A rental firm lends machines to electronics laboratories, schools and small companies that need a prototype circuit board the same day. It wants a desktop CNC milling machine that cuts isolation channels in copper-clad board and drills it. Each unit is carried often, set up by strangers and driven into its end stops by mistake; that must do no damage. Renters change tools without a spanner or any measuring. No lead a renter handles may fit a wrong socket. Chips go to the renter's own vacuum cleaner.

The maker is a small machine builder with its own machining and assembly. Its regular suppliers cover castings, weldments, sheet metal, extrusions, moulded plastics, grinding, springs, electronics and finishing.

| Need | Target or limit |
|---|---|
| Volume | 120 a year |
| Making cost | €5,000 at most |
| Work area | at least 250 x 230 mm |
| Backing sheet that lies flat under the board | 420 x 270 mm |
| Board | up to 3 mm thick, drilled through; bowed up to 1 mm |
| Finest track and gap | 0.1 mm |
| Tools | shank 3.175 mm, 38 mm long |
| Spindle speed | at least 50,000 rpm |
| Rapid moves | at least 125 mm/s |
| Side force at the tool | 15 N |
| Hand pressure on the table | 50 N |
| Bench space, rigid parts through full travel | 650 x 550 mm |
| Mass, for two people to carry | 36 kg at most |
| Mains | 230 V, 355 W without the vacuum cleaner |
| Vacuum cleaner | 32 mm cuff, up to 0.2 bar |
| Electrical safety | EN 60204-1 |

# The design

**What the board asks of the machine**

The forces are small: 15 N at the tool. Depth is the hard part. A 60° V cutter widens its channel by 1.15 mm for each millimetre of depth, so a 1 mm bow would ruin a 0.1 mm gap. The machine has to follow the copper, not just move accurately.

**What moves: table or gantry**

A moving table 420 mm long with 250 mm of travel sweeps 670 mm, over the 650 mm limit. Moved the short way it would sweep 500 mm, but the bridge would have to span 420 mm instead of 357 mm. So the table stands still and a gantry travels.

Two screws, one each side, would need a second motor and could rack the gantry. Instead, a cross plate passes under the table and joins both sides. One central screw drives it, between two 16 mm shafts 239 mm apart. The plate is 9.5 mm thick and runs through a 13 mm gap in each long side, with about 1.7 mm free above and below.

The head hangs ahead of the bridge, so the collet's knob and the foot are reachable from the front. A tool goes up through the sole with tweezers. The price is a 145 mm overhang from the Y screw to the tool.

**Following a bowed board**

Probing a 10 mm grid over 250 x 230 mm means 624 points, about 20 minutes at 2 s each. That is too slow for a short rental. A sprung foot rides on the board instead, and a gauge reads its height against the slide. The controller moves Z to hold the depth.

This also takes the X shafts' sag out of the cut. With about 52 N on each shaft and a 448 mm span, sag is 0.04 mm with clamped ends and 0.14 mm with free ones.

- The tip rests 1.5 mm inside the sole and the foot lifts 6 mm, so a drill reaches 4.5 mm below the board's surface.
- Two springs press with 2 x 0.87 N/mm x 11.5 mm = 20 N; the foot's weight adds about 3 N.
- Four grooves in the sole admit air through 4 x 7.94 x 3.5 = 111 mm². The gap round the spindle admits 21 mm², so most of the air sweeps the cut.

At the calibration block the sole lands first. It lifts the gauge by 0.5 mm before the tip touches an insulated pad, so nobody measures a tool.

**Axis drives**

A 5.08 mm lead with 2,000 microsteps a turn gives 2.54 µm a step, and 150 mm/s at 1,772 rpm. A 2 mm lead would need 3,750 rpm for 125 mm/s, too fast for a stepper. The cost limit favours open-loop steppers and rolled screws with polymer anti-backlash nuts over servos and ground ball screws.

Thrust is 2π x efficiency x torque / lead: running, 50% and 0.35 N m on X and Y, 60% and 0.15 N m on Z. The X and Y needs allow for 2 m/s² and 15 N of cutting. Z needs 15 N at the drill, 30 N for the foot springs and 10 N for the slide's spring beyond its weight.

| Axis | Estimated moving mass | Need before friction and spin-up | Running | Stalled |
|---|---|---|---|---|
| X | 10.7 kg | 36 N | 210 N | 550 N |
| Y | 4.2 kg | 23 N | 210 N | 550 N |
| Z, drilling | 1.7 kg | 55 N | 110 N | 330 N |

The 170 W spindle gives 170 / (2π x 1,000) = 0.027 N m. A 3.175 mm cutter at 15 N needs 0.024 N m.

Matched angular contact pairs take screw thrust at the motor ends of X and Y, and in a block low in the Z housing. The far bearings of X and Y float as the screws warm.

A spring pulls the Z slide up with 8 to 24 N against 17 N of weight. With the foot off the board at most 9 N is left, or 0.007 N m at the screw, for the unpowered motor's detent to hold. With the foot pressed in, up to 10 + 30 = 40 N pushes the slide up, away from the work.

**Stiffness at the tool**

With the carriage in mid-span, 15 N fore and aft bends and twists the two Y shafts. From that alone the tip moves about 9 µm if the cheeks clamp the shaft ends fully, and 35 µm if they don't. Thick cheeks and set screws aim for the lower figure.

The table spans 465 mm between the middles of its end plates. At 15.9 mm thick it sinks 0.015 mm under 50 N at its centre, without help from the side covers.

**Staying square after repairs**

Eleven joints that set the axes square each have a round dowel and a diamond pin. A repaired bridge goes back on its pins without realignment. The diamond pin takes 0.05 mm of error in hole spacing, which two round dowels would not.

**Materials at 120 a year**

A steel table would add 12 kg and take the machine to 44 kg. Castings would need patterns and still need every bore machined. Aluminium plate needs no patterns, which serves the cost limit. X and Y also share their bush blocks, nut brackets, cartridges and motors.

| Pieces | Material | Process and what it asks |
|---|---|---|
| Table | 6061-T6 | routed from 3/4 in plate on a vacuum bed |
| End plates, cheeks, gantry and carriage plates, walls, side covers, bars, blocks, motor mount, nut and hose brackets, Z slide, yoke | 6061-T6 | milled; related bores in one set-up |
| Spindle clamp, foot layers | 6061-T6 | milled; the foot is three layers, so its air channel is open to the cutter |
| Cartridges, caps, hose spigots, chain spacers | 6061-T6 | turned |
| Floor, lid, chain shelf and bracket | 5052-H32 | laser cut and drilled; the bracket is bent once |
| Bridge cover | stainless 304 | laser cut, bent to a channel |
| Z cover | 6063-T6 angle | sawn, milled, drilled |
| Foot rods | 100Cr6 | turned, hardened and ground for the bushings' balls |
| Sole, needle bushes, pad sleeve | acetal | turned; slides on copper and insulates |
| Touch pad | stainless 303 | turned |
| Springs | spring steel | coiled |
| Nameplate | acrylic | laser cut |
| Controller and inverter boards | FR4 | reflowed |

Spindle, motors, screws, shafts, bushings, bearings, gauge, drives and supply are bought.

**Power, leads and hose**

Mains stays in the rear left corner of a closed bay and in a duct to the supply. A 48 V, 300 W supply feeds the drives and spindle inverter through two relay contacts in series. At a usual 88% efficiency it draws 300 / 0.88 = 341 W; a 350 W supply would draw 398 W, over the limit.

A latching stop button on the bench drops that relay. It stands at the front left corner, ahead of the Y motor's sweep, and reaches 292.5 mm to the left of the middle. With the hose block's 250.5 mm to the right, that takes 543 mm of bench; beyond the motor it would take at least 250.5 + 244 + 65 = 560 mm.

Spindle, Y and Z leads have S-, A- and B-coded M12 plugs. The stop lead is M8 and the gauge lead M10. The X motor plugs into the bay's lid under the table.

A cable chain takes the spindle and Z leads across the bridge. The gauge lead follows the hose to the rear and plugs into the right wall. The hose ends on a block behind the rear bracket, whose 32 mm socket takes the vacuum cuff.

**Assembly and service**

1. Wire and test the bay, then close it.
2. Set the X axis on it with the rear plate, then fit the front plate and the table.
3. Add side blocks and bars, and lower the finished bridge on to its pins. Lock the right cheek on the shafts only then.
4. Fit the cover, chain, spindle, gauge, calibration block and hose.

One set screw frees a worn sole. The bay comes off from below after six floor screws, with the outside plugs, touch-pad wire, X lead and earth strap undone; this is the slow job.

**Check against the brief**

| Target | Verdict |
|---|---|
| Volume | suits plate work without casting patterns |
| Cost | not costed: parts and hours have to be added up against €5,000 before release; served by plate stock, shared X and Y pieces, steppers and rolled screws |
| Work area | met: 265 x 256 mm with the whole sole over the table; X travel also reaches the touch pad |
| Backing sheet | met: table 482.6 x 304.8 mm |
| 3 mm board, drilled | met: 4.5 mm reach; backing of at least 2 mm needed |
| 1 mm bow; 0.1 mm track and gap | bow: 6 mm of foot lift covers the tip's 1.5 mm, the cut and the bow; gap: missed with the cutter drawn, whose 0.1 mm tip opens 0.1 + 1.15 x 0.035 = 0.14 mm in usual 35 µm copper, so a tip under 0.06 mm is needed; accuracy to be tested |
| Tools | met: 3.175 mm collet with depth stop |
| Tool change | met: hand knob, depth stop and touch pad |
| Spindle speed | met: 60,000 rpm |
| Rapids | met by calculation: 150 mm/s |
| 15 N at the tool | drives suffice; deflection to be tested |
| 50 N on the table | met: sinks about 0.015 mm at the centre |
| Bench space | met without the guard: 584 x 543 mm with the stop station; the guard has still to fit |
| Mass | 32 kg without the guard; to be weighed with it |
| 230 V, 355 W | not yet shown: 300 W at a usual 88% efficiency draws 341 W, but the supplier has to confirm at least 300 / 355 = 85%; working load to be tested |
| Vacuum cleaner | cuff fits; with blocked grooves 14 N lifts against 23 N; foot under suction to be tested |
| Wrong sockets | met for every lead outside the base: codes or sizes differ, and Y's 15 mm plug can't pass the 13 mm side gap to X's like-coded socket |
| Runs into end stops | missed for Z over the touch pad, its block, a board or the backing, where the tip can strike; the others to be tested |
| EN 60204-1 | to be tested |

Known weak spots:

- **End stops.** X stops plate on plate at the front and against its motor mount at the rear. Y's right end is also plate on plate, but at its left end the nut bracket meets the bearing cap's screws 2.6 mm past travel. Z's slide stops with its arm on the screw's bearing block, which keeps the tip 0.5 mm above a bare table; a stop on the carriage plate would let it 0.3 mm in. Over the touch pad the tip strikes 4.1 mm before that stop, and over the fixed block round the pad 3.1 mm before it. With a board on the table it goes through the board and 2 − 0.5 = 1.5 mm into a 2 mm backing, as drilling needs that travel; run down there by mistake, it can break.
- **Suction.** Lift on the foot is estimated at 8 N with the grooves open. Blocked at 0.2 bar it would be 0.02 x (876 − 154) = 14 N, which leaves 20 + 3 − 14 = 9 N on the copper; springs of half the force would let the foot rise. The hose also pulls on it.
- **Chips.** The side gaps let dust reach the X guides, which have only the bushings' wipers. Brush strips along the gaps have to be added.
- **Knocks.** The Y motor stands 51 mm outside the left cheek. Inside, it would lengthen the Y shafts. Damage in carrying stays open: the guard has to shield the motor too.
- **Guarding.** The foot surrounds the cutter, but nothing encloses the moving gantry, which can trap a hand with up to 550 N. Instruction alone won't protect renters.
- **Lost steps.** There are no encoders; a stalled axis must be homed again. The controller can't notice a stall, so it must home before each job.

**Next steps**

The model that follows lacks the guard, the sinking touch pad, the brush strips and the finer cutter tip. All of these and the three steps below must be done before its release.

1. Enclose the gantry's sweep in an interlocked guard that keeps hands out until gantry and spindle stand still. It may weigh 36 − 32 = 4 kg, and has to fit within the 650 x 550 mm of bench with the stop button outside it. How it opens for board and tool, and where hose and leads pass it, has to be worked out.
2. Let the touch pad sink at least 4.1 mm under a tip driven into it, while the block still bears the foot. The pad has to stay insulated and come back to the same height, as each 0.01 mm of error there changes a channel's width by 0.012 mm. Test that this spares the cutter. For the block, boards and backing, let the controller halt Z when the gauge shows that the foot has landed, except while it cuts, drills or measures a tool. At 2 m/s² Z stops within the 1.5 mm that the tip lies inside the sole only from √(2 x 2,000 x 1.5) = 77 mm/s or less, so its descent must be held below that, not at 150 mm/s. Test that it then stops in time.
3. Test whether spindle and axes can work with the supply's 300 W.

design.py (build123d, millimetres) builds the pieces and their assembly, and ends with product, the parts list, where each made piece names the folder of its shop programs. Its other words: bodies: what moves as one, the first standing still; joins: how the copies of a body hold; joints: a tree, each at 0 in the pose drawn; stops: copies that meet at the end of a range; loops: pins that close a linkage; couples: gears, screws, belts and cables; followers: pushed along until they touch; springs: their two ends; cables: drawn only; order: each copy with the way it comes from, and how far; show: about six seconds of the product at work; slings: cloth or cord fast to two bodies; carries: the load of its use; yearly: how many are made in a year; spec: the ratings, loads, sizes and flows of such a product; drives: what moves each axis; tools: tool points with their payload; unit: two parts of one bought reducer or screw. Part 1 of 4:

FILE: design.py
"""Accurate a fixed-table, moving-gantry mill for circuit boards."""

import functools
import math
from collections import namedtuple

from build123d import *


# ---- Base. x runs from the front face; heights count from the top of the floor sheet
LENGTH, WIDTH = 482.6, 304.8
BUMPER_H, SHEET, END_T, END_H, TABLE_T = 12.7, 3.04, 17.5, 108, 15.9
END_GAP = 0.3  # walls, covers and lid stop short of each end plate, so that they go in freely
BETWEEN = (END_T + END_GAP, LENGTH - END_T - END_GAP)
WALL_H, WALL_T = 40, 12.7
SKIRT_H, SKIRT_T = 52, 11
SLOT_W, SLOT_DEPTH, SLOT_END = 9.5, 5.3, 375
Z_BASE = BUMPER_H + SHEET
ENDS = (END_T / 2, LENGTH - END_T / 2)
TABLE_SCREW_Y = (-133.35, -44.45, 44.45, 133.35)
FLOOR_SCREW_Y = (-138, 0, 138)
WALL_SCREW_X = [LENGTH / 2 + 107.4 * k for k in range(-2, 3)]
SKIRT_SCREW_X = [LENGTH / 2 + 98 * k for k in range(-2, 3)]
WALL_Y, SKIRT_Y = (WIDTH - WALL_T) / 2, (WIDTH - SKIRT_T) / 2
TABLE_SCREWS = [(x, y) for x in ENDS for y in TABLE_SCREW_Y]
FLOOR_SCREWS = [(x, y) for x in ENDS for y in FLOOR_SCREW_Y]
WALL_SCREWS = [(x, side * WALL_Y) for side in (-1, 1) for x in WALL_SCREW_X]
SKIRT_SCREWS = [(x, side * SKIRT_Y) for side in (-1, 1) for x in SKIRT_SCREW_X]
BUMPERS = [(LENGTH / 2 + i * 212.8, j * 127) for i in (-1, 1) for j in (-1, 1)]
PLATE_X, PLATE_SIZE = 98.8, (138.5, 26.5, 1.5)  # nameplate
PANEL_Z, LAMP_X, LAMP_L, JACK_X = 19.6, (178.5, 192), 18, 420

# ---- Calibration block and hose bracket
CAL_Y, CAL_Z, CAL_SIZE = 86, 89.4, (25.4, 47.6, 38.1)
CAL_SCREWS = [(-18.6, 12), (18.6, 12)]
PAD_Y, PAD_CLAMP_Z, SLEEVE_D, PAD_D = 4, 23.6, 9, 6
PAD_HEAD, PAD_PROUD, PAD_WELL = (9, 3), 1, (11, 5)  # the sole lands on the block round the pad, and lifts the gauge before the tip touches
PORT_Y, PORT_X, PORT_SIZE, PORT_ARM_T = -230.5, 12, (44.5, 40, 58.5), 7.9  # the block at the arm's outer end
PORT_ARM_END, PORT_SCREWS, PORT_BLOCK_SCREWS = 140.5, [(95.5, 29), (125.5, 29)], [(14, 50.5), (-14, 7)]
CUFF, CUFF_Z, CUFF_THROAT = (32, 22), 24, 22  # socket for a 32 mm vacuum cuff; the airway enters behind its shoulder
SPIGOT_SEAT, SPIGOT_L, AIRWAY = (17, 9.5), 25, 14
HOSE_GRIPS, HOSE_GRIP_D, HOSE_GRIP_W = (6, 11, 16), 19.4, 2  # grooves that the hose sinks into
HOSE_D, HOSE_BORE, HOSE_ROOT, RIB, SPIGOT_D = 24, 19, 21, 5.6, 20
# The hose's arch, as (way from the foot toward the bracket, height)
HOSE_ARCH = [(-2, 300), (4, 390), (29, 464), (95, 526), (205, 545), (312, 516), (399, 443), (433, 345), (435, 220)]
STRAP_RIBS, STRAP_L, STRAP_D = (41, 116, 165), 3, 28  # first rib and number of ribs under each strap

# ---- Electrics bay
SUPPLY_AT, SUPPLY_SIZE = (322, -68), (215, 115, 30)
SUPPLY_HOLES = [(i * 75, j * 25) for i in (-1, 1) for j in (-1, 1)]
DRIVERS_AT, DRIVER_SIZE = [(232 + 70 * k, 32) for k in range(3)], (63.5, 63.5, 21)
DRIVER_HOLES = [(-22, 27), (22, 27), (-22, -27), (22, -27)]
RELAY_AT, RELAY_HOLES = (432, 50), [(0, -30), (0, 30)]
SWITCHER_AT, SWITCHER_HOLES = (360, 96), [(-23.8, 0), (23.8, 0)]
LIMITER_AT, LIMITER_HOLES = (308, 92), [(0, -22), (0, 22)]
RAILS_AT, BAR_HOLES, WAY_PITCH = (250, 92), [(-26, 0), (26, 0)], 7  # 48 V distribution block; the earth bar has the same holes and ways
DUCT_X, DUCT_Y, DUCT_W = 458, (-84, 86), 12  # mains stays in the rear left corner, and in this duct on its way to the supply
CONTROLLER_AT, INVERTER_AT = (128, 96), (128, -60)
BOARD_SIZE, BOARD_Z = (110, 84, 1.6), 8 - SHEET
BOARD_HOLES = [(i * 50, j * 37) for i in (-1, 1) for j in (-1, 1)]
CONTROLLER_PLUGS = {"supply": (48.5, -18), "x drive": (34, -37), "y drive": (22, -37), "z drive": (10, -37), "link": (-4, -37), "gauge": (-26, -37),
                    "homes": (50, -2), "vacuum": (50, 11), "fan": (50, 22), "pad": (-50, 2), "stop": (-50, 16), "lamps": (-50, -16)}
INVERTER_PLUGS = {"supply": (48.5, -16), "spindle": (48.5, 14), "link": (-20, 37)}
EARTH_AT, LID_EARTH, STRAP_EARTH, FRAME_EARTH, CLINCH_D = (426, 100), (432, 96), (450, 100), (95, 53), 5.4
STOP_X, USB_X, SOCKET_X, FAN_X, OUTLET_X, INLET_X = 52, 103, (196, 218, 264), 306, 370, 426
S_CODE, A_CODE, B_CODE = (0, 180), (0, 90), (0, 135)  # keys of the spindle's, the X and Y motors' and the Z motor's plugs
STOP_AT, STOP_BOX = (-15, 260), (65, 65, 44)  # the stop station stands on the bench, clear of the gantry's sweep
GRILLE_D, GRILLE_RINGS = 4, [(10, 12), (15, 18)]
USB_Z, USB_WINDOW = 13, (18, 16)
OUTLET_WINDOW, OUTLET_PITCH, INLET_WINDOW, INLET_PITCH = (32.5, 25), 40, (47, 28), 55
FAN_HOLES = [(i * 14.5, j * 14.5) for i in (-1, 1) for j in (-1, 1)]
VENTS = [(45, -80 + 12 * k) for k in range(9)]
FLOOR_GROMMET, GROMMET_D, LID_SOCKET = (32, 100), 10, (443, -76)

# ---- Pieces that the X and Y axes share. A drive's z runs from the motor's face along the screw
SHAFT_D, RISE, LEAD, SCREW_D = 16, 19.5, 5.08, 9.525
BUSH, BUSH_GROOVE = (16, 28, 37), (29.4, 1.3)  # LM16UU, DIN 472 28 x 1.2
BLOCK_W, BLOCK_L = 42, 81
BLOCK_SCREWS = [(i * 15.75, j * 30) for i in (-1, 1) for j in (-1, 1)]
BLOCK_DOWELS = [(15.75, 15), (-15.75, -15)]
BRACKET_W, BRACKET_T, BRACKET_TOP, BRACKET_SCREWS = 40, 12.7, 14.5, (-14, 14)
WEB = 14.3  # wall that carries a motor
PILOT_23, PITCH_23, FRAME_23, LENGTH_23 = 38.1, 47.14, 56.4, 51  # NEMA 23
MOTOR_SCREWS = [(i * PITCH_23 / 2, j * PITCH_23 / 2) for i in (-1, 1) for j in (-1, 1)]
THRUST, THRUST_AT = (6, 19, 6), 42  # a pair of 726A at the motor, a 626 at the far end
END_WELL_D, END_WELL = 28, 3.5  # the 626 lies sunk, so that an axis that overruns stops plate on plate and not on the nut
NIP = 0.3  # a pair stands proud, so that the cap clamps it; its preload is ground in, and the locknut clamps ring on ring
THRUST_END = THRUST_AT + 2 * THRUST[2]
CARTRIDGE_D, CARTRIDGE_END, FLANGE_D, FLANGE_T, CAP_T = 32, THRUST_END - NIP, 52, 5, 3
FLANGE_SCREWS = [(22.5 * math.cos(math.radians(a)), 22.5 * math.sin(math.radians(a))) for a in (90, 210, 330)]
CAP_SCREWS = [(12.75 * math.cos(math.radians(a)), 12.75 * math.sin(math.radians(a))) for a in (90, 210, 330)]
COUPLING_AT, COUPLING_D, COUPLING_L, HUB_L = 9, 20, 25, 8
NEEDLE_M, NEEDLE_SEAT, NEEDLE_RELIEF = 6, 9.5, (4.6, 1.6)
NEEDLE_D, NEEDLE_L, POINT_D, POINT_OUT, POINT_STROKE = 2, 14.5, 1.3, 6.5, 4  # a sprung contact needle: barrel and point
TARGET_HEAD, HOME_PRESS = (7, 2.8), 1  # each needle meets the flat head of an ISO 4017 M4 end on, and is pressed in so far at the end of travel
NEEDLE_REACH = NEEDLE_L + POINT_OUT + TARGET_HEAD[1] - HOME_PRESS  # from the target's seat to the barrel's rear end, at the end of travel
DOWEL_D, DOWEL_L, DOWEL_HOLE = 4, 12, 7  # an ISO 2338 dowel and a diamond pin, in every joint that sets the axes square
DIAMOND_D, DIAMOND_LAND, DIAMOND_W, DIAMOND_L = 3.98, 0.8, 2.8, 6.2  # the relieved head takes 0.05 of error each way in the holes' distance
DIAMOND_SHANK = 4.03  # u6 in an H7 hole in aluminium, so that the pin can't turn
GRIP = 4.3  # plate left under a sunk M5 head

# ---- X axis
X_TRAVEL, X_TO_HOME = 304, 48
X_RANGE = (X_TO_HOME - X_TRAVEL, X_TO_HOME)
X_H, X_SHAFT_Y = 73.8, 119.5
X_MOTOR_FACE, MOUNT_W, MOUNT_H, MOUNT_GAP = 435.3, 84, 59.4, 58
MOUNT_L = LENGTH - END_T - X_MOTOR_FACE
MOUNT_SCREWS = [(i * 35.5, j * 20) for i in (-1, 1) for j in (-1, 1)]
GANTRY_X, CROSS_L, CROSS_W, CROSS_T = 324.75, 93.5, 342, 9.5
X_NUT_X, X_HOME_Y, X_NEEDLE_SET = -6.4, -50, 2
LEAD_NOTCH = (8, 22)  # lets the motor's lead out of the mount
X_HOME_X = GANTRY_X + CROSS_L / 2 + X_RANGE[1] + NEEDLE_REACH - X_NEEDLE_SET - NEEDLE_SEAT
SIDE_T, SIDE_H, SIDE_SCREW_X = 17.6, 70.3, (-33.3, 33.3)
SIDE_DOWEL_X = (-22, 22)
BAR_L, BAR_W, BAR_H = 119, 22, 15.9
SIDE_Y, OUTER_Y = (CROSS_W - SIDE_T) / 2, CROSS_W / 2 + BAR_W
Z_X = Z_BASE + X_H
Z_LEDGE = Z_X - RISE + SIDE_H

# ---- Bridge. Its origin lies on the Y screw, over the slot
Y_TRAVEL, Y_SHAFT_X = 256, 44
BRIDGE_AHEAD, CHEEK_L, CHEEK_DOWN, CHEEK_HEAD, NECK_R = 51, 146.5, 66.7, 30.4, 6.5
BRIDGE_X, Z_Y = GANTRY_X + BRIDGE_AHEAD, Z_LEDGE + CHEEK_DOWN
NECK_END = BAR_L - CROSS_L / 2 - BRIDGE_AHEAD
CHEEK_SCREW_X, CHEEK_DOWEL_X = (-61, -33, 9), (-47, -3)
HOOD_T, HOOD_R, HOOD_FRONT, HOOD_REAR, HOOD_SCREW_Z = 1.21, 1.5, -17, -CHEEK_HEAD, 4.4
HOOD_SCREW_Y = OUTER_Y - WEB / 2

# ---- Cable chain: 20 pitch, lying on its side
LINK, LINK_H, LINK_W, BEND_JOINTS, REAR_LINKS, FRONT_LINKS = 20, 15, 23.5, 8, 4, 6
BEND = 180 / BEND_JOINTS
CHAIN_SPAN = sum(LINK * math.sin(math.radians(BEND * k)) for k in range(BEND_JOINTS))
CHAIN_X, CHAIN_Y, END_HOLES = 52.3, 10.5, (14, 24)
SHELF_T, SHELF_R, SHELF_W, SHELF_Y, SPACER_H, SPACER_Y = SHEET, 3.2, 22, (-20, 60), 5.8, (-5.5, 49)
CLIP_AT, CLIP_LOOP, CLIP_REACH = (61, HOOD_SCREW_Y), 10, 12  # holds the head's cables where they leave the bridge
CHAIN_Z = CHEEK_HEAD + HOOD_T + SPACER_H + SHELF_T

# ---- Head. Its origin lies on the spindle's axis, level with the top of the carriage plate
HEAD_X, HEAD_Y, Z_HEAD = 230.5, 41.5, Z_Y - RISE
Y_RANGE = (-Y_TRAVEL / 2 - HEAD_Y, Y_TRAVEL / 2 - HEAD_Y)
CARRIAGE_T, CARRIAGE_W, CARRIAGE_END, Y_NUT_Y = 11.1, 86, 213, -4
CARRIAGE_X = BRIDGE_X - HEAD_X
FRAME_X, FRAME_Y, FRAME_T, FRAME_H = (23.4, 67), (-71.5, CARRIAGE_W / 2), 9.5, 104
BACK_X = FRAME_X[1] - FRAME_T / 2
BACK_LOW_Y, BACK_TOP_Y = (-52, -24, 4, 32), (-13, 6, 25)
BACK_LOW_DOWEL_Y, BACK_TOP_DOWEL_Y = (-38, 18), (-52, 15.5)
Z_RANGE = (-25.5, 7.5)
ZX, Z_SCREW_Y, Z_SHAFT_Y, Z_SPRING_Y = 43, -52, (-23.5, 35), 6.5
Z_SHAFT_D, Z_SHAFT_SEAT, Z_SHAFT_THREAD, Z_SCREW_D = 10, 3.5, 11, 6.35  # a screw from below draws each shaft down on to its seat
Z_BUSH, Z_GROOVE, Z_THRUST = (10, 19, 29), (20, 1.1), (4, 13, 5)  # LM10UU, DIN 472 19 x 1, 724A
PILOT_17, PITCH_17, FRAME_17, LENGTH_17 = 22, 31, 42.3, 49  # NEMA 17
Z_MOTOR_SCREWS = [(i * PITCH_17 / 2, j * PITCH_17 / 2) for i in (-1, 1) for j in (-1, 1)]
STEADY_Z, STEADY_H, STEADY_LEFT, STEADY_SCREWS = 10.5, 31.3, 14, [(-9.5, 6), (9.5, 6)]  # the slide's arm stops on its top, 0.5 past the end of travel
STEADY_STEP = (10.5, 29)  # clears the fillet under the arm
Z_CAP_T, Z_CAP_SCREWS = 2.5, [(-9.5, 0), (9.5, 0)]
ANGLE_T, ANGLE_LEFT = 3.175, -30.25
ANGLE_TOP_SCREWS, ANGLE_MID_Y, ANGLE_MID_Z, ANGLE_LOW_Y = (-10.5, 10.5), (-66.5, -43), 34.5, -36
SLIDE_Z, SLIDE_H, SLIDE_X, SLIDE_Y = 26.8, 64.7, (29.5, 56.5), (-36.5, 47.7)
ARM_Z, ARM_END = (41, 51), -70.5
Z_TARGET = (51, -7)  # on top of the slide; 2.2 past the end of travel it meets the top plate, before the needle bottoms
POST_AT, POST_SIZE = (-65.5, 90.5), (4.5, 17)  # the Z needle's lead is tied to this post
# The rear ends of the X, Y and Z needles' barrels, over their bushes' shoulders
NEEDLE_SET = (X_NEEDLE_SET, Y_TRAVEL / 2 + CARRIAGE_W / 2 + NEEDLE_REACH - OUTER_Y, SLIDE_Z + SLIDE_H + Z_RANGE[1] + NEEDLE_REACH - FRAME_H - FRAME_T)
Z_SEAT = 2 * Z_THRUST[2] - NIP
SPRING_WELL, ANCHOR_M, ANCHOR_L, ANCHOR_Z = (11, 58), 4, 20, 11.7
HOOK = ANCHOR_M / 2 + 0.5  # from an anchor's axis to the middle of the wire
SPRING_ENDS = (SLIDE_Z + ANCHOR_Z - HOOK, FRAME_H + FRAME_T / 2 + HOOK)
# Pulls 8 to 24 N and carries the slide, so that the motor's detent holds it without power
Z_SPRING = dict(wire=1, outer=9.5, active_coils=34, free_length=51.5, fitted_length=SPRING_ENDS[1] - SPRING_ENDS[0])
CHAIN_BRACKET_Y, CHAIN_BRACKET_H, CHAIN_BRACKET_SCREWS = (13, CARRIAGE_W / 2), 24, [(20, 18), (36, 18)]

# ---- Spindle clamp and foot
SPINDLE_D, SPINDLE_Z, SPINDLE_L, PLUG_LEAN = 33, -16.3, 120, 14
CLAMP_FRONT, CLAMP_RIGHT, CLAMP_H, SLIT_X, SLIT_W = -20, -24.5, 57.2, 2, 1
CLAMP_SCREWS = [(y, z) for y in (-7.5, 18) for z in (8, 46)]
CLAMP_DOWELS = [(y, 28.5) for y in (-7.5, 18)]
PINCH_SCREWS, PINCH_SINK = [(-20.3, 14), (-20.3, 43.3)], 12
FLUTE_Y = [-19.8 + 3.3 * k for k in range(4)] + [11.6 + 3.3 * k for k in range(3)]
FLUTE_W, FLUTE_DEPTH = 1.6, 0.7
RODS, ROD_D, ROD_SET_Z = [(-10.5, 27), (13, 27)], 6, (11.2, 45.5)
ROD_BUSH, ROD_PLAY, ROD_RING_GROOVE = (6, 12, 19), 0.008, (12.5, 1.1)  # LM6UU, precision class: the gauge's reading moves under 5 microns when the drag turns
ROD_STEP, ROD_RING_DEPTH = 2, 2.5  # the lower bushing stands on a shoulder, the upper one under a snap ring
ROD_BUSH_Z = (ROD_STEP, CLAMP_H - ROD_RING_DEPTH - ROD_BUSH[2])
ROD_CLIP_Z = ROD_STEP + ROD_BUSH[2]
GAUGE_AT, GAUGE_STEM, HOSE_AT = (-13, 41.5), 8, (-9, 60.2)
FOOT_GAP, FOOT_LIFT, FOOT_X, FOOT_LEFT, FOOT_LOW_LEFT = 12.3, 6, (-23, 19), 71, 22
FOOT_TOP_T, FOOT_MID_T, FOOT_LOW_T = 10, 12.5, 9.8
FOOT_LONG_SCREWS = [(x, y) for x in (-18.5, 14.5) for y in (-20, 17)]
FOOT_SHORT_SCREWS = [(-18.5, 44), (14.5, 66)]
NOTCH_Y, NOTCH_DEPTH = (-11.5, 1.2), 7
SOLE_D, SOLE_T, SOLE_SEAT, SOLE_SET_Z = 26, 5.1, (20, 6), 3.5 - FOOT_LOW_T
SOLE_GROOVE, FOOT_PLAY = (7.938, 3.5), 0.4  # 111 mm2 of grooves against 21 round the spindle: five sixths of the air sweep the cut
ROD_SINK, YOKE_GAP, YOKE_T, ROD_CHAMFER, ROD_THREAD = 3, 2.2, 6.3, 0.3, 7
CLIP_D, CLIP_T, CLIP_GROOVE = 5, 0.7, 0.8  # DIN 6799 5
ROD_L, YOKE_TOP = ROD_SINK + FOOT_GAP + CLAMP_H + YOKE_GAP, CLAMP_H + YOKE_GAP + YOKE_T
ROD_GROOVE = ROD_SINK + FOOT_GAP + ROD_CLIP_Z
FOOT_SPRING = dict(wire=0.7, outer=8.4, active_coils=6, free_length=25.5, fitted_length=ROD_BUSH_Z[1] - ROD_CLIP_Z - CLIP_T)
CUTTER_D, CUTTER_L, TIP_RECESS = 3.175, 38, 1.5  # a tool is pushed in with tweezers up to the collet's stop; its tip then lies so far inside the sole
TIP_Z = -FOOT_GAP - FOOT_TOP_T - FOOT_MID_T - FOOT_LOW_T - SOLE_T + TIP_RECESS

# ---- Screws and their holes
PITCH = {3: 0.5, 4: 0.7, 5: 0.8, 6: 1}
CLEARANCE = {3: 3.4, 4: 4.5, 5: 5.5, 6: 6.6}
COUNTERBORE = {3: 6.2, 4: 7.5, 5: 10, 6: 11}
SUNK_M4, SUNK_M3 = 4.4, 3.2
LOCK_T = {4: 0.5, 6: 0.7}  # serrated lock washers, no wider than the head, under screws that clamp thin metal
CAP_HEAD = {3: (5.5, 2.5), 4: (7, 3), 5: (8.5, 4), 6: (10, 5)}
UP, DOWN, REAR, FRONT, LEFT, RIGHT = (0, 0, 1), (0, 0, -1), (1, 0, 0), (-1, 0, 0), (0, 1, 0), (0, -1, 0)

Bore = namedtuple("Bore", "kind at into d depth through head sink pitch")
HOLES = []  # the hole table of the piece in hand


def piece(build):
    """Builds a piece once, and keeps its hole table with it."""

    @functools.cache
    @functools.wraps(build)
    def built(*sizes):
        HOLES.clear()
        part = build(*sizes)
        part.holes = list(HOLES)
        return part

    return built


def at_x(x, points):
    return [(x, y, z) for y, z in points]


def at_y(y, points):
    return [(x, y, z) for x, z in points]


def at_z(z, points):
    return [(x, y, z) for x, y in points]


def around(centre, points):
    return [(centre[0] + u, centre[1] + v) for u, v in points]


def seats(points, into, frame=Location()):
    """A place at each point, with its -z pointing into the work."""
    return [frame * Plane(origin=p, z_dir=-Vector(into)).location for p in points]


def block(x, y, z, mode=Mode.ADD):
    with Locations((x[0], y[0], z[0])):
        Box(x[1] - x[0], y[1] - y[0], z[1] - z[0], align=Align.MIN, mode=mode)


def both(width):
    return -width / 2, width / 2


def section(profile):
    """The half section through points (radius, z)."""
    return Face(Wire.make_polygon([(r, 0, z) for r, z in dict.fromkeys(profile)]))


def washer(bore, d, thickness):
    return [(bore / 2, 0), (d / 2, 0), (d / 2, thickness), (bore / 2, thickness)]


def turned(profile, mode=Mode.ADD):
    revolve(section(profile), Axis.Z, mode=mode)


def hole(kind, points, into, d, depth, through=False, head=None, sink=0, pitch=0):
    """Cuts holes and enters them in the table. head: a counterbore (diameter, depth); sink: a 90 degree mouth."""
    mouth = (head[0] if head else d) / 2
    profile = [(0, 0), (max(sink / 2, mouth), 0), (mouth, min(mouth - sink / 2, 0))]
    if head:
        profile += [(mouth, -head[1]), (d / 2, -head[1])]
    profile += [(d / 2, -depth)]
    if kind == "tap" and not through:
        core, floor = (d - pitch) / 2, depth + 3 * pitch
        profile += [(core, -depth), (core, -floor), (0, -floor - 0.6 * core)]
    elif kind == "ream" and not through:
        core, floor = d / 2 - 0.1, depth + 1
        profile += [(core, -depth), (core, -floor), (0, -floor - 0.6 * core)]
    else:
        profile += [(0, -depth)]
    with Locations(*seats(points, into)):
        add(Solid.revolve(section(profile), 360, Axis.Z), mode=Mode.SUBTRACT)
    HOLES.extend(Bore(kind, tuple(p), into, d, depth, through, head, sink, pitch) for p in points)


def tapped(points, into, m, depth, through=False, head=None, pitch=None):
    hole("tap", points, into, m, depth, through, head, pitch=pitch or PITCH[m])


def cleared(points, into, m, depth, sunk=0):
    hole("drill", points, into, CLEARANCE[m], depth, True, (COUNTERBORE[m], sunk) if sunk else None)


def countersunk(points, into, m, depth):
    hole("drill", points, into, CLEARANCE[m], depth, True, sink=2.24 * m)


def reamed(points, into, d, depth, through=True):
    hole("ream", points, into, d, depth, through, sink=d + (1 if d > 7 else 0.6))


def dowelled(points, into, depth=DOWEL_HOLE):
    reamed(points, into, DOWEL_D, depth, False)


def bored(points, into, d, depth, through=True):
    hole("bore", points, into, d, depth, through, sink=d + 1)


def lead_in(points, into, d):
    """The chamfer at the far mouth of a through bore."""
    hole("sink", points, into, d, 0.6, sink=d + 1)


def ring_groove(points, into, bore, groove, depth):
    """A retaining ring's groove, whose deep flank lies at depth."""
    with Locations(*seats(points, into)), Locations((0, 0, groove[1] / 2 - depth)):
        Cylinder(groove[0] / 2, groove[1], mode=Mode.SUBTRACT)
    HOLES.extend(Bore("groove", tuple(p), into, groove[0], depth, False, (bore, groove[1]), 0, 0) for p in points)


def motor_seat(frame):
    """NEMA 23 face on one side of a web and the thrust cartridge on the other, centred by one bore."""
    inward = tuple(round(v) for v in frame.z_dir)
    outward = tuple(-v for v in inward)
    on = lambda z, points: [tuple(frame.from_local_coords(p)) for p in at_z(z, points)]
    bored(on(WEB, [(0, 0)]), outward, PILOT_23, WEB)
    tapped(on(WEB, MOTOR_SCREWS), outward, 4, WEB, True)
    tapped(on(WEB, FLANGE_SCREWS), outward, 3, 8)


def end_bearing_seat(point, into):
    """The bearing floats here as the screw warms."""
    mouth = tuple(Vector(point) + Vector(into) * END_WELL)
    hole("drill", [point], into, END_WELL_D, END_WELL)
    bored([mouth], into, THRUST[1], THRUST[2] + 1, False)
    hole("drill", [mouth], into, 14, THRUST[2] + 2.5)


# =====================================================================================================
# Base
# =====================================================================================================
@piece
def make_table():
    with BuildPart() as table:
        block((0, LENGTH), both(WIDTH), (0, TABLE_T))
        with BuildSketch(Plane.XY.offset(TABLE_T)):
            SlotOverall(2 * SLOT_END, SLOT_W)
        extrude(amount=-SLOT_DEPTH, mode=Mode.SUBTRACT)
        cleared(at_z(TABLE_T, TABLE_SCREWS), DOWN, 6, TABLE_T, 6.5)
        tapped(at_z(0, SKIRT_SCREWS), UP, 4, 9.5)
    return table.part


SHAFT_ENDS = [(side * X_SHAFT_Y, X_H) for side in (-1, 1)]
X_SET_SCREWS = [(END_T / 2, y) for y, _ in SHAFT_ENDS]


def end_plate():
    """What both end plates have: shaft bores with set screws, and the threads for table and floor."""
    block((0, END_T), both(WIDTH), (0, END_H))
    reamed(at_x(END_T, SHAFT_ENDS), FRONT, SHAFT_D, END_T)
    lead_in(at_x(0, SHAFT_ENDS), REAR, SHAFT_D)
    tapped(at_z(END_H, X_SET_SCREWS), DOWN, 6, END_H - X_H - 6, True, (6.6, 14))
    tapped([(END_T / 2, y, END_H) for y in TABLE_SCREW_Y], DOWN, 6, 13)
    tapped([(END_T / 2, y, 0) for y in FLOOR_SCREW_Y], UP, 6, 15)


@piece
def make_front_plate():
    with BuildPart() as plate:
        end_plate()
        end_bearing_seat((END_T, 0, X_H), FRONT)
        tapped(at_x(0, around((CAL_Y, CAL_Z), CAL_SCREWS)), REAR, 4, 10.5)
    return plate.part


@piece
def make_rear_plate():
    with BuildPart() as plate:
        end_plate()
        with BuildSketch(Plane.YZ), Locations((0, X_H)):
            RectangleRounded(MOUNT_GAP, MOUNT_GAP, 6)
        extrude(amount=END_T, mode=Mode.SUBTRACT)
        cleared(at_x(END_T, around((0, X_H), MOUNT_SCREWS)), FRONT, 5, END_T, 5.5)
        tapped(at_x(END_T, around((PORT_Y, 0), PORT_SCREWS)), FRONT, 6, END_T, True)
        tapped([(0, *FRAME_EARTH)], REAR, 4, 8.5)
    return plate.part


def wall():
    block(BETWEEN, both(WALL_T), (0, WALL_H))
    tapped([(x, 0, 0) for x in WALL_SCREW_X], UP, 3, 8)
    tapped([(x, 0, WALL_H) for x in WALL_SCREW_X], DOWN, 3, 8)


@piece
def make_right_wall():
    with BuildPart() as part:
        wall()
        hole("drill", [(x, -WALL_T / 2, PANEL_Z) for x in LAMP_X], LEFT, 6.2, WALL_T, True)
        tapped([(JACK_X, -WALL_T / 2, PANEL_Z)], LEFT, 10, WALL_T, True, pitch=1)
    return part.part


MID_WALL = WALL_H / 2
MAINS_SCREWS = [(x + side * pitch / 2, MID_WALL) for x, pitch in ((INLET_X, INLET_PITCH), (OUTLET_X, OUTLET_PITCH)) for side in (-1, 1)]


@piece
def make_left_wall():
    """The connector side"""
    with BuildPart() as part:
        wall()
        with BuildSketch(Plane.XZ):
            for x, z, size in ((INLET_X, MID_WALL, INLET_WINDOW), (OUTLET_X, MID_WALL, OUTLET_WINDOW), (USB_X, USB_Z, USB_WINDOW)):
                with Locations((x, z)):
                    RectangleRounded(*size, 3.5)
        extrude(amount=WALL_T, both=True, mode=Mode.SUBTRACT)
        tapped(at_y(WALL_T / 2, MAINS_SCREWS), RIGHT, 3, WALL_T, True)
        tapped([(x, WALL_T / 2, MID_WALL) for x in SOCKET_X], RIGHT, 12, WALL_T, True, pitch=1)
        tapped([(STOP_X, WALL_T / 2, MID_WALL)], RIGHT, 8, WALL_T, True, pitch=1)
        tapped(at_y(-WALL_T / 2, around((FAN_X, MID_WALL), FAN_HOLES)), LEFT, 3, 7)
        grille = [(p.position.X, p.position.Y) for radius, count in GRILLE_RINGS for p in PolarLocations(radius, count)]
        hole("drill", at_y(WALL_T / 2, around((FAN_X, MID_WALL), grille)), RIGHT, GRILLE_D, WALL_T, True)
    return part.part


SKIRT_GRIP = 17


@piece
def make_side_cover():
    with BuildPart() as cover:
        block(BETWEEN, both(SKIRT_T), (0, SKIRT_H))
        hole("drill", [(x, 0, 0) for x in SKIRT_SCREW_X], UP, COUNTERBORE[4], SKIRT_H - SKIRT_GRIP)
        cleared([(x, 0, SKIRT_H) for x in SKIRT_SCREW_X], DOWN, 4, SKIRT_GRIP)
    return cover.part


SUPPLY_SCREWS = around(SUPPLY_AT, SUPPLY_HOLES)
DRIVER_SCREWS = [p for at in DRIVERS_AT for p in around(at, DRIVER_HOLES)]
RELAY_SCREWS = around(RELAY_AT, RELAY_HOLES) + around(SWITCHER_AT, SWITCHER_HOLES) + around(LIMITER_AT, LIMITER_HOLES) + around(RAILS_AT, BAR_HOLES)
EARTH_SCREWS = around(EARTH_AT, BAR_HOLES)
BOARD_SCREWS = around(CONTROLLER_AT, BOARD_HOLES) + around(INVERTER_AT, BOARD_HOLES)


@piece
def make_floor():
    with BuildPart() as floor:
        with BuildSketch():
            Rectangle(LENGTH, WIDTH, align=(Align.MIN, Align.CENTER))
            with Locations(VENTS):
                SlotOverall(30, 5, mode=Mode.SUBTRACT)
            for points, d in ((FLOOR_SCREWS, CLEARANCE[6]), (SUPPLY_SCREWS, CLEARANCE[4]), ([FLOOR_GROMMET], GROMMET_D)):
                with Locations(points):
                    Circle(d / 2, mode=Mode.SUBTRACT)
        extrude(amount=SHEET)
        countersunk(at_z(0, WALL_SCREWS), UP, 3, SHEET)
        hole("drill", at_z(0, BUMPERS + RELAY_SCREWS + EARTH_SCREWS), UP, CLINCH_D, SHEET, True)
        tapped(at_z(0, DRIVER_SCREWS), UP, 3, SHEET, True)
        hole("drill", at_z(0, BOARD_SCREWS), UP, 4.2, SHEET, True)
    return floor.part


@piece
def make_lid():
    with BuildPart() as lid:
        with BuildSketch():
            with Locations((LENGTH / 2, 0)):
                Rectangle(BETWEEN[1] - BETWEEN[0], WIDTH)
            with Locations(LID_SOCKET):
                Circle(12.4 / 2, mode=Mode.SUBTRACT)
        extrude(amount=SHEET)
        countersunk(at_z(SHEET, WALL_SCREWS), DOWN, 3, SHEET)
        hole("drill", at_z(SHEET, [LID_EARTH, STRAP_EARTH]), DOWN, CLINCH_D, SHEET, True)
    return lid.part


@piece
def make_nameplate():
    with BuildPart() as plate:
        with BuildSketch():
            Rectangle(*PLATE_SIZE[:2])
        extrude(amount=PLATE_SIZE[2])
    return plate.part


PAD_AT = (-CAL_SIZE[0] / 2, PAD_Y)


@piece
def make_calibration_block():
    depth, width, height = CAL_SIZE
    with BuildPart() as part:
        block((-depth, 0), both(width), (0, height))
        hole("ream", [(*PAD_AT, height)], DOWN, SLEEVE_D, height, True, PAD_WELL)
        cleared(at_x(-depth, CAL_SCREWS), REAR, 4, depth, 4.5)
        tapped([(-depth, PAD_Y, PAD_CLAMP_Z)], REAR, 3, depth / 2 - 3, True)
    return part.part


SLEEVE_RIM, SLEEVE_L, RIM_R = PAD_WELL[1] + PAD_PROUD - PAD_HEAD[1], CAL_SIZE[2] - PAD_WELL[1] + 0.6, PAD_WELL[0] / 2 - 0.1
SLEEVE = [(PAD_D / 2, SLEEVE_RIM), (RIM_R, SLEEVE_RIM), (RIM_R, 0), (SLEEVE_D / 2 - 0.02, 0), (SLEEVE_D / 2 - 0.02, 0.5 - SLEEVE_L), (SLEEVE_D / 2 - 0.52, -SLEEVE_L), (PAD_D / 2, -SLEEVE_L)]
PAD_L, PAD_R = SLEEVE_RIM + SLEEVE_L - 0.3, PAD_HEAD[0] / 2
PAD = [(0, PAD_HEAD[1]), (PAD_R - 0.3, PAD_HEAD[1]), (PAD_R, PAD_HEAD[1] - 0.3), (PAD_R, 0), (PAD_D / 2 - 0.02, 0), (PAD_D / 2 - 0.02, 0.5 - PAD_L), (PAD_D / 2 - 0.52, -PAD_L), (0, -PAD_L)]


@piece
def make_pad_sleeve():
    """Insulates the touch pad from the frame."""
    with BuildPart() as sleeve:
        turned(SLEEVE)
    return sleeve.part


@piece
def make_touch_pad():
    with BuildPart() as pad:
        turned(PAD)
        tapped([(0, 0, -PAD_L)], UP, 3, 6.5)
    return pad.part


@piece
def make_hose_bracket():
    with BuildPart() as arm:
        block((0, PORT_ARM_T), (-PORT_SIZE[1] / 2, PORT_ARM_END), (0, PORT_SIZE[2]))
        cleared(at_x(PORT_ARM_T, PORT_SCREWS), FRONT, 6, PORT_ARM_T)
        cleared(at_x(0, PORT_BLOCK_SCREWS), REAR, 4, PORT_ARM_T, SUNK_M4)
    return arm.part


@piece
def make_hose_block():
    """Joins the hose above to the vacuum cleaner's cuff behind"""
    depth, width, height = PORT_SIZE
    with BuildPart() as part:
        block((0, depth), both(width), (0, height))
        hole("drill", [(depth, 0, CUFF_Z)], FRONT, CUFF_THROAT, depth - PORT_X + AIRWAY / 2 + 1, head=CUFF, sink=CUFF[0] + 2)
        bored([(PORT_X, 0, height)], DOWN, *SPIGOT_SEAT, False)
        hole("drill", [(PORT_X, 0, height)], DOWN, AIRWAY, height - CUFF_Z)
        tapped([(depth, 0, height - 5)], FRONT, 3, depth - PORT_X - AIRWAY / 2, True, (3.4, 16))
        tapped(at_x(0, PORT_BLOCK_SCREWS), REAR, 4, 10)
    return part.part


SPIGOT = [(AIRWAY / 2, SPIGOT_L), (SPIGOT_D / 2 - 1.2, SPIGOT_L), (SPIGOT_D / 2, SPIGOT_L - 3), (SPIGOT_D / 2, 0), (SPIGOT_SEAT[0] / 2 - 0.02, 0),
          (SPIGOT_SEAT[0] / 2 - 0.02, -8.5), (SPIGOT_SEAT[0] / 2 - 0.52, -9), (AIRWAY / 2, -9)]


@piece
def make_hose_spigot():
    with BuildPart() as spigot:
        turned(SPIGOT)
        with Locations([(0, 0, z) for z in HOSE_GRIPS]):
            add(Solid.revolve(section(washer(HOSE_GRIP_D, HOSE_D, HOSE_GRIP_W)), 360, Axis.Z), mode=Mode.SUBTRACT)
    return spigot.part


# =====================================================================================================
# Guides and drives of X and Y
# =====================================================================================================
@piece
def make_bush_block():
    """Holds two ball bushings between retaining rings"""
    with BuildPart() as part:
        block(both(BLOCK_W), both(2 * RISE), both(BLOCK_L))
        bored([(0, 0, BLOCK_L / 2)], DOWN, BUSH[1], BLOCK_L)
        lead_in([(0, 0, -BLOCK_L / 2)], UP, BUSH[1])
        for side, into in ((1, DOWN), (-1, UP)):
            ring_groove([(0, 0, side * BLOCK_L / 2)], into, BUSH[1], BUSH_GROOVE, BLOCK_L / 2 - BUSH[2])
        tapped(at_y(-RISE, BLOCK_SCREWS), LEFT, 5, 9)
        dowelled(at_y(-RISE, BLOCK_DOWELS), LEFT)
    return part.part


@piece
def make_nut_bracket():
    """Takes the M16 x 1.5 nose of an anti-backlash nut, which a set screw locks"""
    with BuildPart() as part:
        block(both(BRACKET_W), (-RISE, BRACKET_TOP), both(BRACKET_T))
        tapped([(0, 0, BRACKET_T / 2)], DOWN, 16, BRACKET_T, True, pitch=1.5)
        tapped([(x, -RISE, 0) for x in BRACKET_SCREWS], LEFT, 5, 9)
        tapped([(0, BRACKET_TOP, 0)], RIGHT, 3, BRACKET_TOP - 7, True)
    return part.part


SPIGOT_R = PILOT_23 / 2 - 0.015
CARTRIDGE_OUTSIDE = [(SPIGOT_R - 0.5, 4), (SPIGOT_R, 4.5), (SPIGOT_R, WEB), (FLANGE_D / 2, WEB), (FLANGE_D / 2, WEB + FLANGE_T),
                     (CARTRIDGE_D / 2, WEB + FLANGE_T), (CARTRIDGE_D / 2, CARTRIDGE_END)]
CARTRIDGE_INSIDE = [(THRUST[1] / 2 + 0.5, CARTRIDGE_END), (THRUST[1] / 2, CARTRIDGE_END - 0.5), (THRUST[1] / 2, THRUST_AT), (8, THRUST_AT),
                    (8, THRUST_AT - 2), (11.5, THRUST_AT - 2), (11.5, 4)]


@piece
def make_cartridge():
    """Holds a screw's pair of thrust bearings, and houses the coupling"""
    with BuildPart() as part:
        turned(CARTRIDGE_OUTSIDE + CARTRIDGE_INSIDE)
        cleared(at_z(WEB + FLANGE_T, FLANGE_SCREWS), DOWN, 3, FLANGE_T)
        tapped(at_z(CARTRIDGE_END, CAP_SCREWS), DOWN, 3, 6)
        hole("drill", [(0, CARTRIDGE_D / 2, COUPLING_AT + COUPLING_L - 4)], RIGHT, 8, 6, True)  # for the coupling's key
    return part.part


CAP, Z_CAP, SPACER = washer(15.5, CARTRIDGE_D, CAP_T), washer(10.5, 26, Z_CAP_T), washer(3.4, 7, SPACER_H)


@piece
def make_bearing_cap():
    with BuildPart() as cap:
        turned(CAP)
        cleared(at_z(CAP_T, CAP_SCREWS), DOWN, 3, CAP_T)
    return cap.part


X_HOME_Z = -RISE - CROSS_T / 2
EAR_X = (X_HOME_X - X_MOTOR_FACE, X_HOME_X - X_MOTOR_FACE + NEEDLE_SEAT)


@piece
def make_motor_mount():
    """Carries the X motor inside the rear plate; its ear takes the home needle"""
    with BuildPart() as mount:
        with BuildSketch():
            with Locations((-WEB, 0)):
                Rectangle(WEB + MOUNT_L, MOUNT_W, align=(Align.MIN, Align.CENTER))
            Rectangle(MOUNT_L, MOUNT_GAP, align=(Align.MIN, Align.CENTER), mode=Mode.SUBTRACT)
        extrude(amount=MOUNT_H / 2, both=True)
        block(EAR_X, (X_HOME_Y - 7, -MOUNT_W / 2), both(MOUNT_H))
        block((MOUNT_L - LEAD_NOTCH[0], MOUNT_L), (-MOUNT_W / 2, 0), both(LEAD_NOTCH[1]), Mode.SUBTRACT)
        motor_seat(Plane(origin=(0, 0, 0), x_dir=RIGHT, z_dir=FRONT))
        tapped(at_x(MOUNT_L, MOUNT_SCREWS), FRONT, 5, 15)
        tapped([(EAR_X[1], X_HOME_Y, X_HOME_Z)], FRONT, NEEDLE_M, NEEDLE_SEAT, True)
    return mount.part


NEEDLE_TAIL = 17
NEEDLE_BUSH = [(1.2, NEEDLE_TAIL), (2.25, NEEDLE_TAIL), (2.25, 1.5), (4, 1.5), (4, 0), (NEEDLE_M / 2, 0), (NEEDLE_M / 2, 0.6 - NEEDLE_SEAT),
               (NEEDLE_M / 2 - 0.6, -NEEDLE_SEAT), (NEEDLE_D / 2, -NEEDLE_SEAT), (NEEDLE_D / 2, 1), (1.2, 1)]


@piece
def make_needle_bush():
    """Insulates a home needle, and is screwed in up to its shoulder; the wire enters by the tail."""
    with BuildPart() as bush:
        turned(NEEDLE_BUSH)
        turned(washer(NEEDLE_RELIEF[0], NEEDLE_M + 1, -NEEDLE_RELIEF[1]), Mode.SUBTRACT)
    return bush.part


# =====================================================================================================
# Gantry
# =====================================================================================================
X_BLOCK_SCREWS = [(-v, side * X_SHAFT_Y - u) for side in (-1, 1) for u, v in BLOCK_SCREWS]
X_BLOCK_DOWELS = [(-v, -X_SHAFT_Y - u) for u, v in BLOCK_DOWELS]  # one block of an axis is dowelled; the other is set to its shaft
X_BRACKET_SCREWS = [(X_NUT_X, y) for y in BRACKET_SCREWS]
SIDE_BOLTS = [(x, side * SIDE_Y) for side in (-1, 1) for x in SIDE_SCREW_X]
SIDE_DOWELS = [(x, side * SIDE_Y) for side in (-1, 1) for x in SIDE_DOWEL_X]


@piece
def make_cross_plate():
    with BuildPart() as plate:
        with BuildSketch():
            Rectangle(CROSS_L, CROSS_W)
            with Locations((CROSS_L / 2, 0)):
                RectangleRounded(20, 56, 6.5, mode=Mode.SUBTRACT)  # clears the cartridge
        extrude(amount=-CROSS_T)
        cleared(at_z(-CROSS_T, X_BLOCK_SCREWS + X_BRACKET_SCREWS), UP, 5, CROSS_T, CROSS_T - GRIP)
        cleared(at_z(-CROSS_T, SIDE_BOLTS), UP, 6, CROSS_T)
        dowelled(at_z(0, X_BLOCK_DOWELS + SIDE_DOWELS), DOWN, 6.5)
        tapped([(CROSS_L / 2, X_HOME_Y, -CROSS_T / 2)], FRONT, 4, 9.5)
    return plate.part


@piece
def make_side_block():
    with BuildPart() as part:
        block(both(CROSS_L), both(SIDE_T), (0, SIDE_H))
        tapped([(x, 0, 0) for x in SIDE_SCREW_X], UP, 6, 13)
        tapped([(x, -SIDE_T / 2, SIDE_H - BAR_H / 2) for x in SIDE_SCREW_X], LEFT, 5, 10.5)
        dowelled([(x, 0, 0) for x in SIDE_DOWEL_X], UP)
        dowelled([(x, -SIDE_T / 2, SIDE_H - BAR_H / 2) for x in SIDE_DOWEL_X], LEFT)
    return part.part


def ledge_bar(side):
    """The bar between side block and cheek; side is -1 on the right and 1 on the left."""
    with BuildPart() as bar:
        block((-CROSS_L / 2, BAR_L - CROSS_L / 2), both(BAR_W), (-BAR_H, 0))
        cleared([(x, side * BAR_W / 2, -BAR_H / 2) for x in SIDE_SCREW_X], (0, -side, 0), 5, BAR_W, 5.5)
        cleared([(BRIDGE_AHEAD + x, side * (BAR_W - WEB) / 2, -BAR_H) for x in CHEEK_SCREW_X], UP, 5, BAR_H, 5.5)
        dowelled([(x, -side * BAR_W / 2, -BAR_H / 2) for x in SIDE_DOWEL_X], (0, side, 0))
        dowelled([(BRIDGE_AHEAD + x, side * (BAR_W - WEB) / 2, 0) for x in CHEEK_DOWEL_X], DOWN)
    return bar.part


@piece
def make_right_bar():
    return ledge_bar(-1)


@piece
def make_left_bar():
    return ledge_bar(1)


def cheek(side):
    """Outline, shaft bores and threads of a cheek; its inner face lies at y = 0."""
    with BuildSketch(Plane.XZ) as outline:
        Polygon((-CHEEK_L / 2, -CHEEK_DOWN), (NECK_END, -CHEEK_DOWN), (NECK_END, -CHEEK_HEAD), (CHEEK_L / 2, -CHEEK_HEAD),
                (CHEEK_L / 2, CHEEK_HEAD), (-CHEEK_L / 2, CHEEK_HEAD), align=None)
        fillet(outline.vertices().sort_by_distance((NECK_END, -CHEEK_HEAD))[0], NECK_R)
        fillet(outline.vertices().group_by(Axis.Y)[-1], HOOD_R)
    extrude(outline.sketch, amount=WEB, dir=(0, side, 0))
    shafts = [(-Y_SHAFT_X, 0), (Y_SHAFT_X, 0)]
    reamed(at_y(0, shafts), (0, side, 0), SHAFT_D, WEB)
    tapped([(x, side * WEB / 2, CHEEK_HEAD) for x, _ in shafts], DOWN, 6, CHEEK_HEAD - 6, True, (6.6, 10))
    tapped([(x, side * WEB / 2, -CHEEK_DOWN) for x in CHEEK_SCREW_X], UP, 5, 11)
    dowelled([(x, side * WEB / 2, -CHEEK_DOWN) for x in CHEEK_DOWEL_X], UP)
    tapped([(-CHEEK_L / 2, side * WEB / 2, HOOD_SCREW_Z)], REAR, 4, 8)
    tapped([(CHEEK_L / 2, side * WEB / 2, HOOD_SCREW_Z)], FRONT, 4, 8)


@piece
def make_right_cheek():
    with BuildPart() as part:
        cheek(-1)
        end_bearing_seat((0, 0, 0), RIGHT)
    return part.part


Y_HOME = (-Y_SHAFT_X, -RISE - CARRIAGE_T / 2)

@piece
def make_left_cheek():
    with BuildPart() as part:
        cheek(1)
        motor_seat(Plane(origin=(0, WEB, 0), x_dir=REAR, z_dir=RIGHT))
        tapped(at_y(WEB, [Y_HOME]), RIGHT, NEEDLE_M, WEB, True)
        tapped([(CLIP_AT[0], WEB / 2, CHEEK_HEAD)], DOWN, 4, 10)
    return part.part


HOOD_SCREWS = [(side * HOOD_SCREW_Y, HOOD_SCREW_Z) for side in (-1, 1)]
SPACERS = [(CHAIN_X, y) for y in SPACER_Y]


@piece
def make_bridge_cover():
    half = CHEEK_L / 2
    with BuildPart() as cover:
        with BuildSketch(Plane.XZ) as channel:
            Polygon((-half, HOOD_FRONT), (-half, CHEEK_HEAD), (half, CHEEK_HEAD), (half, HOOD_REAR), (half + HOOD_T, HOOD_REAR),
                    (half + HOOD_T, CHEEK_HEAD + HOOD_T), (-half - HOOD_T, CHEEK_HEAD + HOOD_T), (-half - HOOD_T, HOOD_FRONT), align=None)
            fillet(channel.vertices().group_by(Axis.Y)[-2], HOOD_R)
            fillet([v for v in channel.vertices().group_by(Axis.Y)[-1]], HOOD_R + HOOD_T)
        extrude(amount=OUTER_Y, both=True)
        cleared(at_x(-half - HOOD_T, HOOD_SCREWS), REAR, 4, HOOD_T)
        cleared(at_x(half + HOOD_T, HOOD_SCREWS), FRONT, 4, HOOD_T)
        cleared(at_z(CHEEK_HEAD + HOOD_T, SPACERS), DOWN, 3, HOOD_T)
        cleared([(*CLIP_AT, CHEEK_HEAD + HOOD_T)], DOWN, 4, HOOD_T)
    return cover.part


@piece
def make_chain_spacer():
    with BuildPart() as spacer:
        turned(SPACER)
    return spacer.part


@piece
def make_chain_shelf():
    with BuildPart() as shelf:
        with BuildSketch(), Locations((0, sum(SHELF_Y) / 2)):
            RectangleRounded(SHELF_W, SHELF_Y[1] - SHELF_Y[0], 3)
        extrude(amount=-SHELF_T)
        tapped([(0, y, 0) for y in SPACER_Y + tuple(CHAIN_Y + v for v in END_HOLES)], DOWN, 3, SHELF_T, True)
    return shelf.part


MOVING_END = (CHAIN_X - CHAIN_SPAN + CARRIAGE_X - FRAME_X[1], CHAIN_Y + (FRONT_LINKS - REAR_LINKS) * LINK - HEAD_Y)
CHAIN_BRACKET_L = MOVING_END[0] + SHELF_W / 2


@piece
def make_chain_bracket():
    """Carries the chain's moving end behind the head"""
    with BuildPart() as bracket:
        with BuildSketch(Plane.XZ.offset(-CHAIN_BRACKET_Y[0])) as angle:
            Polygon((0, -SHELF_T), (CHAIN_BRACKET_L, -SHELF_T), (CHAIN_BRACKET_L, 0), (SHELF_T, 0), (SHELF_T, CHAIN_BRACKET_H), (0, CHAIN_BRACKET_H), align=None)
            fillet(angle.vertices().sort_by_distance((SHELF_T, 0))[0], SHELF_R)
            fillet(angle.vertices().sort_by_distance((0, -SHELF_T))[0], SHELF_R + SHELF_T)
        extrude(amount=CHAIN_BRACKET_Y[1] - CHAIN_BRACKET_Y[0], dir=LEFT)
        cleared(at_x(SHELF_T, CHAIN_BRACKET_SCREWS), FRONT, 4, SHELF_T)
        tapped([(MOVING_END[0], MOVING_END[1] + v, 0) for v in END_HOLES], DOWN, 3, SHELF_T, True)
    return bracket.part


# =====================================================================================================
# Carriage and Z axis
# =====================================================================================================
Y_BLOCK_SCREWS = [(CARRIAGE_X + side * Y_SHAFT_X + u, -v) for side in (-1, 1) for u, v in BLOCK_SCREWS]
Y_BLOCK_DOWELS = [(CARRIAGE_X - Y_SHAFT_X + u, -v) for u, v in BLOCK_DOWELS]
Y_BRACKET_SCREWS = [(CARRIAGE_X + x, Y_NUT_Y) for x in BRACKET_SCREWS]
Y_TARGET = (CARRIAGE_X + Y_HOME[0], CARRIAGE_W / 2, -CARRIAGE_T / 2)
Z_SHAFTS = [(ZX, y) for y in Z_SHAFT_Y]
Z_AXIS = (ZX, Z_SCREW_Y)
BACK_LOW_SCREWS, BACK_TOP_SCREWS = [(BACK_X, y) for y in BACK_LOW_Y], [(BACK_X, y) for y in BACK_TOP_Y]
BACK_LOW_DOWELS, BACK_TOP_DOWELS = [(BACK_X, y) for y in BACK_LOW_DOWEL_Y], [(BACK_X, y) for y in BACK_TOP_DOWEL_Y]


@piece
def make_carriage_plate():
    with BuildPart() as plate:
        with BuildSketch() as outline:
            Polygon((FRAME_X[0], FRAME_Y[0]), (FRAME_X[1], FRAME_Y[0]), (FRAME_X[1], -CARRIAGE_W / 2), (CARRIAGE_END, -CARRIAGE_W / 2),
                    (CARRIAGE_END, CARRIAGE_W / 2), (FRAME_X[0], CARRIAGE_W / 2), align=None)
            fillet(outline.vertices().sort_by_distance((FRAME_X[1], -CARRIAGE_W / 2))[0], 6)
        extrude(amount=-CARRIAGE_T)
        cleared(at_z(-CARRIAGE_T, Y_BLOCK_SCREWS + Y_BRACKET_SCREWS), UP, 5, CARRIAGE_T, CARRIAGE_T - GRIP)
        cleared(at_z(-CARRIAGE_T, BACK_LOW_SCREWS), UP, 4, CARRIAGE_T, SUNK_M4)
        cleared(at_z(-CARRIAGE_T, Z_SHAFTS), UP, 4, CARRIAGE_T, SUNK_M4 + LOCK_T[4])
        dowelled(at_z(0, Y_BLOCK_DOWELS + BACK_LOW_DOWELS), DOWN, 6.5)
        bored(at_z(0, Z_SHAFTS), DOWN, Z_SHAFT_D, Z_SHAFT_SEAT, False)
        tapped([(FRAME_X[0], ANGLE_LOW_Y, -CARRIAGE_T / 2)], REAR, 3, 6)
        tapped([Y_TARGET], RIGHT, 4, 9.5)
    return plate.part


BRACKET_Z = Z_Y + CHAIN_Z - Z_HEAD


@piece
def make_back_plate():
    with BuildPart() as plate:
        block(both(FRAME_T), FRAME_Y, (0, FRAME_H))
        tapped([(0, y, 0) for y in BACK_LOW_Y], UP, 4, 10.5)
        tapped([(0, y, FRAME_H) for y in BACK_TOP_Y], DOWN, 4, 8.5)
        cleared(at_x(FRAME_T / 2, around((Z_SCREW_Y, STEADY_Z), STEADY_SCREWS)), FRONT, 4, FRAME_T, SUNK_M4)
        tapped(at_x(FRAME_T / 2, around((0, BRACKET_Z), CHAIN_BRACKET_SCREWS)), FRONT, 4, FRAME_T, True)
        tapped([(FRAME_T / 2, *POST_AT)], FRONT, 3, FRAME_T, True)
        dowelled([(0, y, 0) for y in BACK_LOW_DOWEL_Y], UP)
        dowelled([(0, y, FRAME_H) for y in BACK_TOP_DOWEL_Y], DOWN)
    return plate.part


@piece
def make_top_plate():
    with BuildPart() as plate:
        block(FRAME_X, FRAME_Y, (0, FRAME_T))
        bored([(*Z_AXIS, FRAME_T)], DOWN, PILOT_17, FRAME_T)  # NEMA 17 pilot
        reamed(at_z(0, Z_SHAFTS), UP, Z_SHAFT_D, FRAME_T)
        cleared(at_z(0, around(Z_AXIS, Z_MOTOR_SCREWS)), UP, 3, FRAME_T, SUNK_M3)
        cleared(at_z(FRAME_T, BACK_TOP_SCREWS), DOWN, 4, FRAME_T, SUNK_M4)
        dowelled(at_z(0, BACK_TOP_DOWELS), UP, 6.5)
        tapped([(*Z_TARGET, FRAME_T)], DOWN, NEEDLE_M, FRAME_T, True)
        hole("drill", [(ZX, Z_SPRING_Y, FRAME_T)], DOWN, SPRING_WELL[0], FRAME_T, True)  # the spring is drawn up through it to its anchor
        tapped([(FRAME_X[0], Z_SPRING_Y, FRAME_T / 2)], REAR, ANCHOR_M, ZX + ANCHOR_L / 2 + 1 - FRAME_X[0], head=(4.5, 8))
        tapped([(FRAME_X[1], y, FRAME_T / 2) for y in Z_SHAFT_Y], FRONT, 4, FRAME_X[1] - ZX - 4, True, (4.5, 8))
        tapped([(FRAME_X[0], Z_SCREW_Y + v, FRAME_T / 2) for v in ANGLE_TOP_SCREWS], REAR, 3, 6)
        tapped([(ZX + u, FRAME_Y[0], FRAME_T / 2) for u in ANGLE_TOP_SCREWS], LEFT, 3, 6)
    return plate.part


@piece
def make_z_bearing_block():
    """The Z screw's thrust bearings sit in its underside; the nut dips into its top, which is also the slide's lower stop"""
    front, rear = FRAME_X[0] - ZX, FRAME_X[1] - FRAME_T - ZX
    with BuildPart() as part:
        block((front, rear), (FRAME_Y[0] - Z_SCREW_Y, STEADY_LEFT), (0, STEADY_H))
        block((front, rear), (STEADY_STEP[0], STEADY_LEFT), (STEADY_STEP[1], STEADY_H), Mode.SUBTRACT)
        bored([(0, 0, 0)], UP, Z_THRUST[1], Z_SEAT, False)
        hole("drill", [(0, 0, STEADY_H)], DOWN, 10.5, STEADY_H, True, (18, STEADY_H - 2 * Z_THRUST[2] - 2))
        tapped(at_z(0, Z_CAP_SCREWS), UP, 3, 6.5)
        tapped(at_x(rear, STEADY_SCREWS), FRONT, 4, 8.2)
        tapped([(front, y - Z_SCREW_Y, ANGLE_MID_Z - STEADY_Z) for y in ANGLE_MID_Y], REAR, 3, 6)
    return part.part


@piece
def make_z_bearing_cap():
    with BuildPart() as cap:
        turned(Z_CAP)
        cleared(at_z(Z_CAP_T, Z_CAP_SCREWS), DOWN, 3, Z_CAP_T)
    return cap.part
